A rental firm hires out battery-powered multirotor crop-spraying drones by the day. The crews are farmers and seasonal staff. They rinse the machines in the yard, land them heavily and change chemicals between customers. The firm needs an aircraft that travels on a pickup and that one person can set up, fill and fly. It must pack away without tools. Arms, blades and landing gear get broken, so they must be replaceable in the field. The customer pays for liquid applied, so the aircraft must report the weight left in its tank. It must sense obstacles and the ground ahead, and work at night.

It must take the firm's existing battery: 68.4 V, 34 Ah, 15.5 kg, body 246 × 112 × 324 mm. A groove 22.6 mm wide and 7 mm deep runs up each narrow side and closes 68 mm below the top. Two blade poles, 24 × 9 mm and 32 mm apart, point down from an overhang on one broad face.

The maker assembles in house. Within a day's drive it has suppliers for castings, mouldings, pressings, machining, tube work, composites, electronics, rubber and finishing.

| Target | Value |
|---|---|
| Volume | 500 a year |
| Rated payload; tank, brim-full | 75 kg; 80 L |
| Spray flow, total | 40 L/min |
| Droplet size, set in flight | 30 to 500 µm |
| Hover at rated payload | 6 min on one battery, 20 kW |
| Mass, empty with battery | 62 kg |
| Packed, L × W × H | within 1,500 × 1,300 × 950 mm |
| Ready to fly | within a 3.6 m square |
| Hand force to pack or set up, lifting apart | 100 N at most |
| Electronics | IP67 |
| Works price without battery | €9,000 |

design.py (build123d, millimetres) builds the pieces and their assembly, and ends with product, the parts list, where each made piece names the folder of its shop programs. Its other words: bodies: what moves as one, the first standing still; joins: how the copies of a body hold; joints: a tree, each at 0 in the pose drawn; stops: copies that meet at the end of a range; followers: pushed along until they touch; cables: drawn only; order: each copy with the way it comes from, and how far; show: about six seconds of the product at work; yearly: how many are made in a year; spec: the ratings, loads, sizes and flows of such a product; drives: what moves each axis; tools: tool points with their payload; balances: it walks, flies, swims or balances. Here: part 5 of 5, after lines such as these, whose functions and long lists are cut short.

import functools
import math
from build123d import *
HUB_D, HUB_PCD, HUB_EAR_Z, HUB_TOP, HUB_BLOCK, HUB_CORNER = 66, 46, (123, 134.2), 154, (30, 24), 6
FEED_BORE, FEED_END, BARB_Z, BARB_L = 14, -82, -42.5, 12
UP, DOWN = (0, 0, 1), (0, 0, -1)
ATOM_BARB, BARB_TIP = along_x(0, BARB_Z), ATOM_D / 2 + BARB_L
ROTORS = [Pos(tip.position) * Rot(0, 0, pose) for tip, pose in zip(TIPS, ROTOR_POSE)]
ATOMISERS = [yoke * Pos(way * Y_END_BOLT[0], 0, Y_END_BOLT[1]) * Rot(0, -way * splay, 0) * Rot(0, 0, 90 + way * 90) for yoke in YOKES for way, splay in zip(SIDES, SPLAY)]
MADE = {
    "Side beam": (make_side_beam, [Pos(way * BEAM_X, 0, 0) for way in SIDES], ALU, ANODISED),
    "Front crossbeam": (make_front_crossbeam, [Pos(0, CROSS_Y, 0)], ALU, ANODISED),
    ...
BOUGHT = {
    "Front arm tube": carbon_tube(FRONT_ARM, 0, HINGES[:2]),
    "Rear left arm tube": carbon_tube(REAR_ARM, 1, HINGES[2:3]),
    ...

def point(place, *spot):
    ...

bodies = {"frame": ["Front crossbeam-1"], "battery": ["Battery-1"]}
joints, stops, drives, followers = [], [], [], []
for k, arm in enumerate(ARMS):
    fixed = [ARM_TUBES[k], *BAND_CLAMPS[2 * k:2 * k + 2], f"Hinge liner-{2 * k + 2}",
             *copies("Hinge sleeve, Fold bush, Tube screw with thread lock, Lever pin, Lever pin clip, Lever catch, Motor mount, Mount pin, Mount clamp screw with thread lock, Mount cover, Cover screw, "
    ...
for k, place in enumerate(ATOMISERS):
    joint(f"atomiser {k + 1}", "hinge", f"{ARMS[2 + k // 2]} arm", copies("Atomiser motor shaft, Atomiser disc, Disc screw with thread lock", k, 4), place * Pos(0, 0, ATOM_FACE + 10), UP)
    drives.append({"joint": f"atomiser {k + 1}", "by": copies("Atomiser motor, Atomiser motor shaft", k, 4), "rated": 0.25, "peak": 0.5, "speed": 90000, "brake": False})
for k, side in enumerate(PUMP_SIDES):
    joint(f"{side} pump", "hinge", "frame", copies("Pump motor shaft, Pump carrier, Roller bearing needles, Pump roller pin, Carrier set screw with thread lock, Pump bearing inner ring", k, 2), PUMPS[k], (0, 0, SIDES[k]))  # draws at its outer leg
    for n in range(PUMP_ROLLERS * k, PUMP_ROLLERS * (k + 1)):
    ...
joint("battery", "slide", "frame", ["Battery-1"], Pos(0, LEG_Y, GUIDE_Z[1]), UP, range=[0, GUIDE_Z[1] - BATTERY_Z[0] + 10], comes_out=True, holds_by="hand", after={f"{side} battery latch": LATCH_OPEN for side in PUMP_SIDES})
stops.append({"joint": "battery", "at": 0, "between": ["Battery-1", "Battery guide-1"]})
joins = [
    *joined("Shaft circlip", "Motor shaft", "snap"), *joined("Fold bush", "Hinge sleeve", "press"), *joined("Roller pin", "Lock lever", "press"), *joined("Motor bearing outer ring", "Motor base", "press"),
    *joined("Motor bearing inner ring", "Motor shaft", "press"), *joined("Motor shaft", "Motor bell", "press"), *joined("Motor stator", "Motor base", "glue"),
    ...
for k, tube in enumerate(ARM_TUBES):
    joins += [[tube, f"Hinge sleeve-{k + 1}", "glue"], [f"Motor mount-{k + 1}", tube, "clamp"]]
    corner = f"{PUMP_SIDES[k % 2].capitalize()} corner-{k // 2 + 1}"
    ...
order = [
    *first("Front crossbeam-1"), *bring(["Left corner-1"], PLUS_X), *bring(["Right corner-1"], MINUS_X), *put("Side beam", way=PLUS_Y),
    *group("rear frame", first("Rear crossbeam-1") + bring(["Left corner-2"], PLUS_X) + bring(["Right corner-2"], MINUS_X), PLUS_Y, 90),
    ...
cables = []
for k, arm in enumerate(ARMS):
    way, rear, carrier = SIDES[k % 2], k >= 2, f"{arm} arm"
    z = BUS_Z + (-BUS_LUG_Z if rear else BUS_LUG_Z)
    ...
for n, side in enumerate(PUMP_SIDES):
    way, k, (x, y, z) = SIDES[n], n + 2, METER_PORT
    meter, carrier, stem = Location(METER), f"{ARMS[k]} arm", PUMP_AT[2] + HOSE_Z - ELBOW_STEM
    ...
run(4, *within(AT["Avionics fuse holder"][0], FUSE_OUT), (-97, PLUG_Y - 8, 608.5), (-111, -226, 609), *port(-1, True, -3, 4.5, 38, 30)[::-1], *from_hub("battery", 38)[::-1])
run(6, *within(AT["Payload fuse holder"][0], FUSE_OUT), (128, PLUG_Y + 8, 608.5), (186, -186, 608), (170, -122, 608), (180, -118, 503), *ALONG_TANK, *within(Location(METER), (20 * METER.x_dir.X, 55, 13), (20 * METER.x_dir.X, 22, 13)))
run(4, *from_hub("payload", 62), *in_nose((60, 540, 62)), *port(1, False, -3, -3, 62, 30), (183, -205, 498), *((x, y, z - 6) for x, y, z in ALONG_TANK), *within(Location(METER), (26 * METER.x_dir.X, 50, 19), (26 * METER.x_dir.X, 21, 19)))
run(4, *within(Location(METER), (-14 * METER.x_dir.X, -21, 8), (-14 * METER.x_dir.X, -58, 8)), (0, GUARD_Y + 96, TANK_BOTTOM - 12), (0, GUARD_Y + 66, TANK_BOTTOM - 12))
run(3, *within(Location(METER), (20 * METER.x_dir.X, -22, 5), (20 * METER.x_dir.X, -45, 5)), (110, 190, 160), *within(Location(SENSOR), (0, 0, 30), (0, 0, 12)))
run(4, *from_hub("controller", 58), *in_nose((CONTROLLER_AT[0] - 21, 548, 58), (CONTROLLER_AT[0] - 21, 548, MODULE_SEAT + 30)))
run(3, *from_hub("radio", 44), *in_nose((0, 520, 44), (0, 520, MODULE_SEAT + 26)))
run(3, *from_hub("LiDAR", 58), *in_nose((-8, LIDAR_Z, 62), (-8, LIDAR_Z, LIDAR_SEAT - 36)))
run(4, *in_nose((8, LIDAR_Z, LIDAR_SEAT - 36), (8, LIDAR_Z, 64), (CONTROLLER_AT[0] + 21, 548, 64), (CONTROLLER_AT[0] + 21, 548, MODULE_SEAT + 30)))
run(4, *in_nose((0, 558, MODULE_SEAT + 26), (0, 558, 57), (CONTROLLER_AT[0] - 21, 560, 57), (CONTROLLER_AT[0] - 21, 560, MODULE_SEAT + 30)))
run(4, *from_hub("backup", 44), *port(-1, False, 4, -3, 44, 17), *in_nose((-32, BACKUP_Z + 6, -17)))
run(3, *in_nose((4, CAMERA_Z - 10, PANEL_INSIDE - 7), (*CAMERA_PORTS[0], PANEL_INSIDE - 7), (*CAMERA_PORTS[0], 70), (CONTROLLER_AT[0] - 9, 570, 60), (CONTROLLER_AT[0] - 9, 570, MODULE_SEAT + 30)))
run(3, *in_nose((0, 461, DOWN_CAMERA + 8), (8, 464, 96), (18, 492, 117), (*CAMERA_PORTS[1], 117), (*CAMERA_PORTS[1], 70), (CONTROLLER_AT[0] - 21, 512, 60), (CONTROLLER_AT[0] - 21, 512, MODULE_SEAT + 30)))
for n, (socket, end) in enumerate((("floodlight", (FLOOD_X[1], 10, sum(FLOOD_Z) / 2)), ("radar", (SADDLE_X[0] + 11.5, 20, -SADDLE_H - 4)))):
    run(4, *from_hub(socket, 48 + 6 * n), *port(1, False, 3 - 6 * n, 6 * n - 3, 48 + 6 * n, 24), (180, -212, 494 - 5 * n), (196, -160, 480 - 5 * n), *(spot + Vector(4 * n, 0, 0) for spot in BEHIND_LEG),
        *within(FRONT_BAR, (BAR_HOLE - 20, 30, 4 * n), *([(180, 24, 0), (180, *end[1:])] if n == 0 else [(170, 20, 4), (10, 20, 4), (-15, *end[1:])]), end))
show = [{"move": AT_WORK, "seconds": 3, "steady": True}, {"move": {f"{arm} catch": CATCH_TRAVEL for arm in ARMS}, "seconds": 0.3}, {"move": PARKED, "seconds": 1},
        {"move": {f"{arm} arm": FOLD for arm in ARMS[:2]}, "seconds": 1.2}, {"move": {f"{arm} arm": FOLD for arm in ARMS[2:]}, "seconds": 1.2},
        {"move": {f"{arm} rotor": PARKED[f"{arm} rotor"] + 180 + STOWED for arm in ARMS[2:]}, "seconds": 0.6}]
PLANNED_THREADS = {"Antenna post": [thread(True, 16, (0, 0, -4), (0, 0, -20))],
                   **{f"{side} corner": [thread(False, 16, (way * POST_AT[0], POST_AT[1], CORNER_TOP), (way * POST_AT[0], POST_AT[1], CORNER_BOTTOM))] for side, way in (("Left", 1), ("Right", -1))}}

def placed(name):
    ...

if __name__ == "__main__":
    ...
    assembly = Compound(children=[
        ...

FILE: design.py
        *placed("Rear crossbeam"),  # Rear crossbeam
        *placed("Left corner"),  # Left corner
        *placed("Right corner"),  # Right corner
        *placed("Arm clip"),  # Arm clip
        *placed("Antenna post"),  # Antenna post
        *placed("Hinge base"),  # Hinge base
        *placed("Hinge sleeve"),  # Hinge sleeve
        *placed("Hinge liner"),  # Hinge liner
        *placed("Lock lever"),  # Lock lever
        *placed("Lock roller"),  # Lock roller
        *placed("Fold pin"),  # Fold pin
        *placed("Lever pin"),  # Lever pin
        *placed("Motor mount"),  # Motor mount
        *placed("Mount cover"),  # Mount cover
        *placed("Motor base"),  # Motor base
        *placed("Bearing spacer"),  # Bearing spacer
        *placed("Bearing cover"),  # Bearing cover
        *placed("Motor bell"),  # Motor bell
        *placed("Motor shaft"),  # Motor shaft
        *placed("Cooling cover"),  # Cooling cover
        *placed("Rotor hub"),  # Rotor hub
        *placed("Clamp plate"),  # Clamp plate
        *placed("CW propeller blade"),  # CW propeller blade
        *placed("CCW propeller blade"),  # CCW propeller blade
        *placed("CW blade core"),  # CW blade core
        *placed("CCW blade core"),  # CCW blade core
        *placed("Left skid"),  # Left skid
        *placed("Right skid"),  # Right skid
        *placed("Leg socket"),  # Leg socket
        *placed("Leg band"),  # Leg band
        *placed("Crossbar"),  # Crossbar
        *placed("Bar sleeve"),  # Bar sleeve
        *placed("Bar clamp"),  # Bar clamp
        *placed("Bulkhead"),  # Bulkhead
        *placed("Nose shell"),  # Nose shell
        *placed("Centre panel"),  # Centre panel
        *placed("Hub board"),  # Hub board
        *placed("Battery guide"),  # Battery guide
        *placed("Battery latch"),  # Battery latch
        *placed("Bus plate"),  # Bus plate
        *placed("Bus cover"),  # Bus cover
        *placed("Tank"),  # Tank
        *placed("Tank rail"),  # Tank rail
        *placed("Guard ring"),  # Guard ring
        *placed("Guard post"),  # Guard post
        *placed("Left pump bracket"),  # Left pump bracket
        *placed("Right pump bracket"),  # Right pump bracket
        *placed("Pump housing"),  # Pump housing
        *placed("Pump carrier"),  # Pump carrier
        *placed("Pump roller"),  # Pump roller
        *placed("Y foot"),  # Y foot
        *placed("Y half"),  # Y half
        *placed("Atomiser cap"),  # Atomiser cap
        *placed("Atomiser shell"),  # Atomiser shell
        *placed("Atomiser disc"),  # Atomiser disc
        *placed("Front arm tube"),  # Front arm tube
        *placed("Rear left arm tube"),  # Rear left arm tube
        *placed("Rear right arm tube"),  # Rear right arm tube
        *placed("Fold bush"),  # Fold bush
        *placed("Fold pin clip"),  # Fold pin clip
        *placed("Lever pin clip"),  # Lever pin clip
        *placed("Roller pin"),  # Roller pin
        *placed("Lever catch"),  # Lever catch
        *placed("Lever catch pin"),  # Lever catch pin
        *placed("Hinge dowel"),  # Hinge dowel
        *placed("Mount pin"),  # Mount pin
        *placed("Motor stator"),  # Motor stator
        *placed("Magnet ring"),  # Magnet ring
        *placed("Motor bearing outer ring"),  # Motor bearing outer ring
        *placed("Motor bearing inner ring"),  # Motor bearing inner ring
        *placed("Shaft circlip"),  # Shaft circlip
        *placed("Blade bush"),  # Blade bush
        *placed("Blade washer"),  # Blade washer
        *placed("Blade spring"),  # Blade spring
        *placed("Motor controller"),  # Motor controller
        *placed("Front band clamp"),  # Front band clamp
        *placed("Rear band clamp"),  # Rear band clamp
        *placed("Link antenna"),  # Link antenna
        *placed("Coax grommet"),  # Coax grommet
        *placed("Status lamp"),  # Status lamp
        *placed("RTK antenna"),  # RTK antenna
        *placed("Load cell"),  # Load cell
        *placed("Radar base"),  # Radar base
        *placed("Radome"),  # Radome
        *placed("Floodlight"),  # Floodlight
        *placed("Floodlight lens"),  # Floodlight lens
        *placed("LiDAR"),  # LiDAR
        *placed("Forward camera"),  # Forward camera
        *placed("Mapping camera"),  # Mapping camera
        *placed("Flight controller"),  # Flight controller
        *placed("Radio"),  # Radio
        *placed("Backup supply"),  # Backup supply
        *placed("Board standoff"),  # Board standoff
        *placed("Module standoff"),  # Module standoff
        *placed("Cable grommet"),  # Cable grommet
        *placed("Vent membrane"),  # Vent membrane
        *placed("Battery"),  # Battery
        *placed("Battery socket"),  # Battery socket
        *placed("Bus socket"),  # Bus socket
        *placed("Arm plug"),  # Arm plug
        *placed("Payload fuse holder"),  # Payload fuse holder
        *placed("Avionics fuse holder"),  # Avionics fuse holder
        *placed("Bus potting"),  # Bus potting
        *placed("Socket seal"),  # Socket seal
        *placed("Latch grip"),  # Latch grip
        *placed("Latch detent"),  # Latch detent
        *placed("Latch detent ball"),  # Latch detent ball
        *placed("Tank insert"),  # Tank insert
        *placed("Tank pad"),  # Tank pad
        *placed("Filler neck"),  # Filler neck
        *placed("Filler cap"),  # Filler cap
        *placed("Outlet strainer"),  # Outlet strainer
        *placed("Circulation pump"),  # Circulation pump
        *placed("Level sensor"),  # Level sensor
        *placed("Flow meter"),  # Flow meter
        *placed("Hose coupling"),  # Hose coupling
        *placed("Pump motor"),  # Pump motor
        *placed("Pump motor shaft"),  # Pump motor shaft
        *placed("Pump tube"),  # Pump tube
        *placed("Hose elbow"),  # Hose elbow
        *placed("Tube clamp"),  # Tube clamp
        *placed("Pump roller pin"),  # Pump roller pin
        *placed("Roller bearing cup"),  # Roller bearing cup
        *placed("Roller bearing needles"),  # Roller bearing needles
        *placed("Pump bearing outer ring"),  # Pump bearing outer ring
        *placed("Pump bearing inner ring"),  # Pump bearing inner ring
        *placed("Carrier set screw with thread lock"),  # Carrier set screw with thread lock
        *placed("Tube outlet"),  # Tube outlet
        *placed("Outlet spout"),  # Outlet spout
        *placed("Hose splitter"),  # Hose splitter
        *placed("Atomiser motor"),  # Atomiser motor
        *placed("Atomiser motor shaft"),  # Atomiser motor shaft
        *placed("Atomiser O-ring"),  # Atomiser O-ring
        *placed("Beam screw with thread lock"),  # Beam screw with thread lock
        *placed("Socket screw"),  # Socket screw
        *placed("Cell rivet nut"),  # Cell rivet nut
        *placed("Clip rivet nut"),  # Clip rivet nut
        *placed("Crossbeam rivet nut"),  # Crossbeam rivet nut
        *placed("Slot grommet"),  # Slot grommet
        *placed("Front cell screw"),  # Front cell screw
        *placed("Rear cell screw"),  # Rear cell screw
        *placed("Leg bolt"),  # Leg bolt
        *placed("Leg nut"),  # Leg nut
        *placed("Band bolt"),  # Band bolt
        *placed("Band nut"),  # Band nut
        *placed("Bar clamp screw"),  # Bar clamp screw
        *placed("Sensor screw"),  # Sensor screw
        *placed("Hinge bolt with thread lock"),  # Hinge bolt with thread lock
        *placed("Tube screw with thread lock"),  # Tube screw with thread lock
        *placed("Clip screw"),  # Clip screw
        *placed("Guide screw"),  # Guide screw
        *placed("Latch screw"),  # Latch screw
        *placed("Lug clinch nut"),  # Lug clinch nut
        *placed("Lug washer"),  # Lug washer
        *placed("Lug screw"),  # Lug screw
        *placed("Bus screw"),  # Bus screw
        *placed("Battery socket screw"),  # Battery socket screw
        *placed("Bulkhead screw with thread lock"),  # Bulkhead screw with thread lock
        *placed("Module screw"),  # Module screw
        *placed("Backup screw"),  # Backup screw
        *placed("Board screw"),  # Board screw
        *placed("Nose clinch nut"),  # Nose clinch nut
        *placed("Nose screw"),  # Nose screw
        *placed("LiDAR screw"),  # LiDAR screw
        *placed("Panel screw"),  # Panel screw
        *placed("Mount clamp screw with thread lock"),  # Mount clamp screw with thread lock
        *placed("Motor screw with thread lock"),  # Motor screw with thread lock
        *placed("Cover screw"),  # Cover screw
        *placed("Fan screw with thread lock"),  # Fan screw with thread lock
        *placed("Hub screw with thread lock"),  # Hub screw with thread lock
        *placed("Blade bolt"),  # Blade bolt
        *placed("Blade nut"),  # Blade nut
        *placed("Y bolt"),  # Y bolt
        *placed("Y nut"),  # Y nut
        *placed("Atomiser motor screw"),  # Atomiser motor screw
        *placed("Disc screw with thread lock"),  # Disc screw with thread lock
        *placed("Pump motor screw with thread lock"),  # Pump motor screw with thread lock
        *placed("Pump clinch nut"),  # Pump clinch nut
        *placed("Pump housing screw"),  # Pump housing screw
        *placed("Pump hanger screw"),  # Pump hanger screw
        *placed("Rail screw"),  # Rail screw
        *placed("Guard screw"),  # Guard screw
        *placed("Meter screw"),  # Meter screw
        *placed("Tank screw"),  # Tank screw
    ])

product = {
    "name": "Agricultural spraying drone (folding quadcopter)",
    "yearly": 500,
    "pieces": {**{name: {"folder": name.lower().replace(" ", "_"), "material": material, "finish": finish, **({"threads": PLANNED_THREADS[name]} if name in PLANNED_THREADS else {})}
                  for name, (_, _, material, finish) in MADE.items()}, **{name: entry for name, (_, _, entry) in BOUGHT.items()}},
    "bodies": bodies, "joins": joins, "joints": joints, "stops": stops, "followers": followers, "drives": drives, "cables": cables, "order": order, "show": show,
    "tools": [{"on": "Tank-1", "at": [0, 136, 506], "payload_kg": 75}],
    "balances": True,
    # Every electrical part is sealed by itself: the modules in their cases, the bus in resin, the hub board under its coat and with sealed sockets. The nose breathes through membranes
    # The atomiser's jacket is a ring 2.2 wide, with nine times the area of its barb
    "spec": {"flows": [{"of": "water", "bar": 1, "in": point(ATOMISERS[0], BARB_TIP - 1, 0, BARB_Z), "out": point(ATOMISERS[0], 5.75, 0, FEED_END + 1), "bore": 2}],
             "loads": [{"on": "Rotor hub-1", "newtons": 690, "way": list(UP), "at": point(ROTORS[0], 0, 0, HUB_TOP)}],
             "grams": 62000, "volts": 68.4, "watts": 20000, "run_hours": 0.1, "ip": 67, "use": "aircraft, outdoor, wet", "rpm": 1900},
}
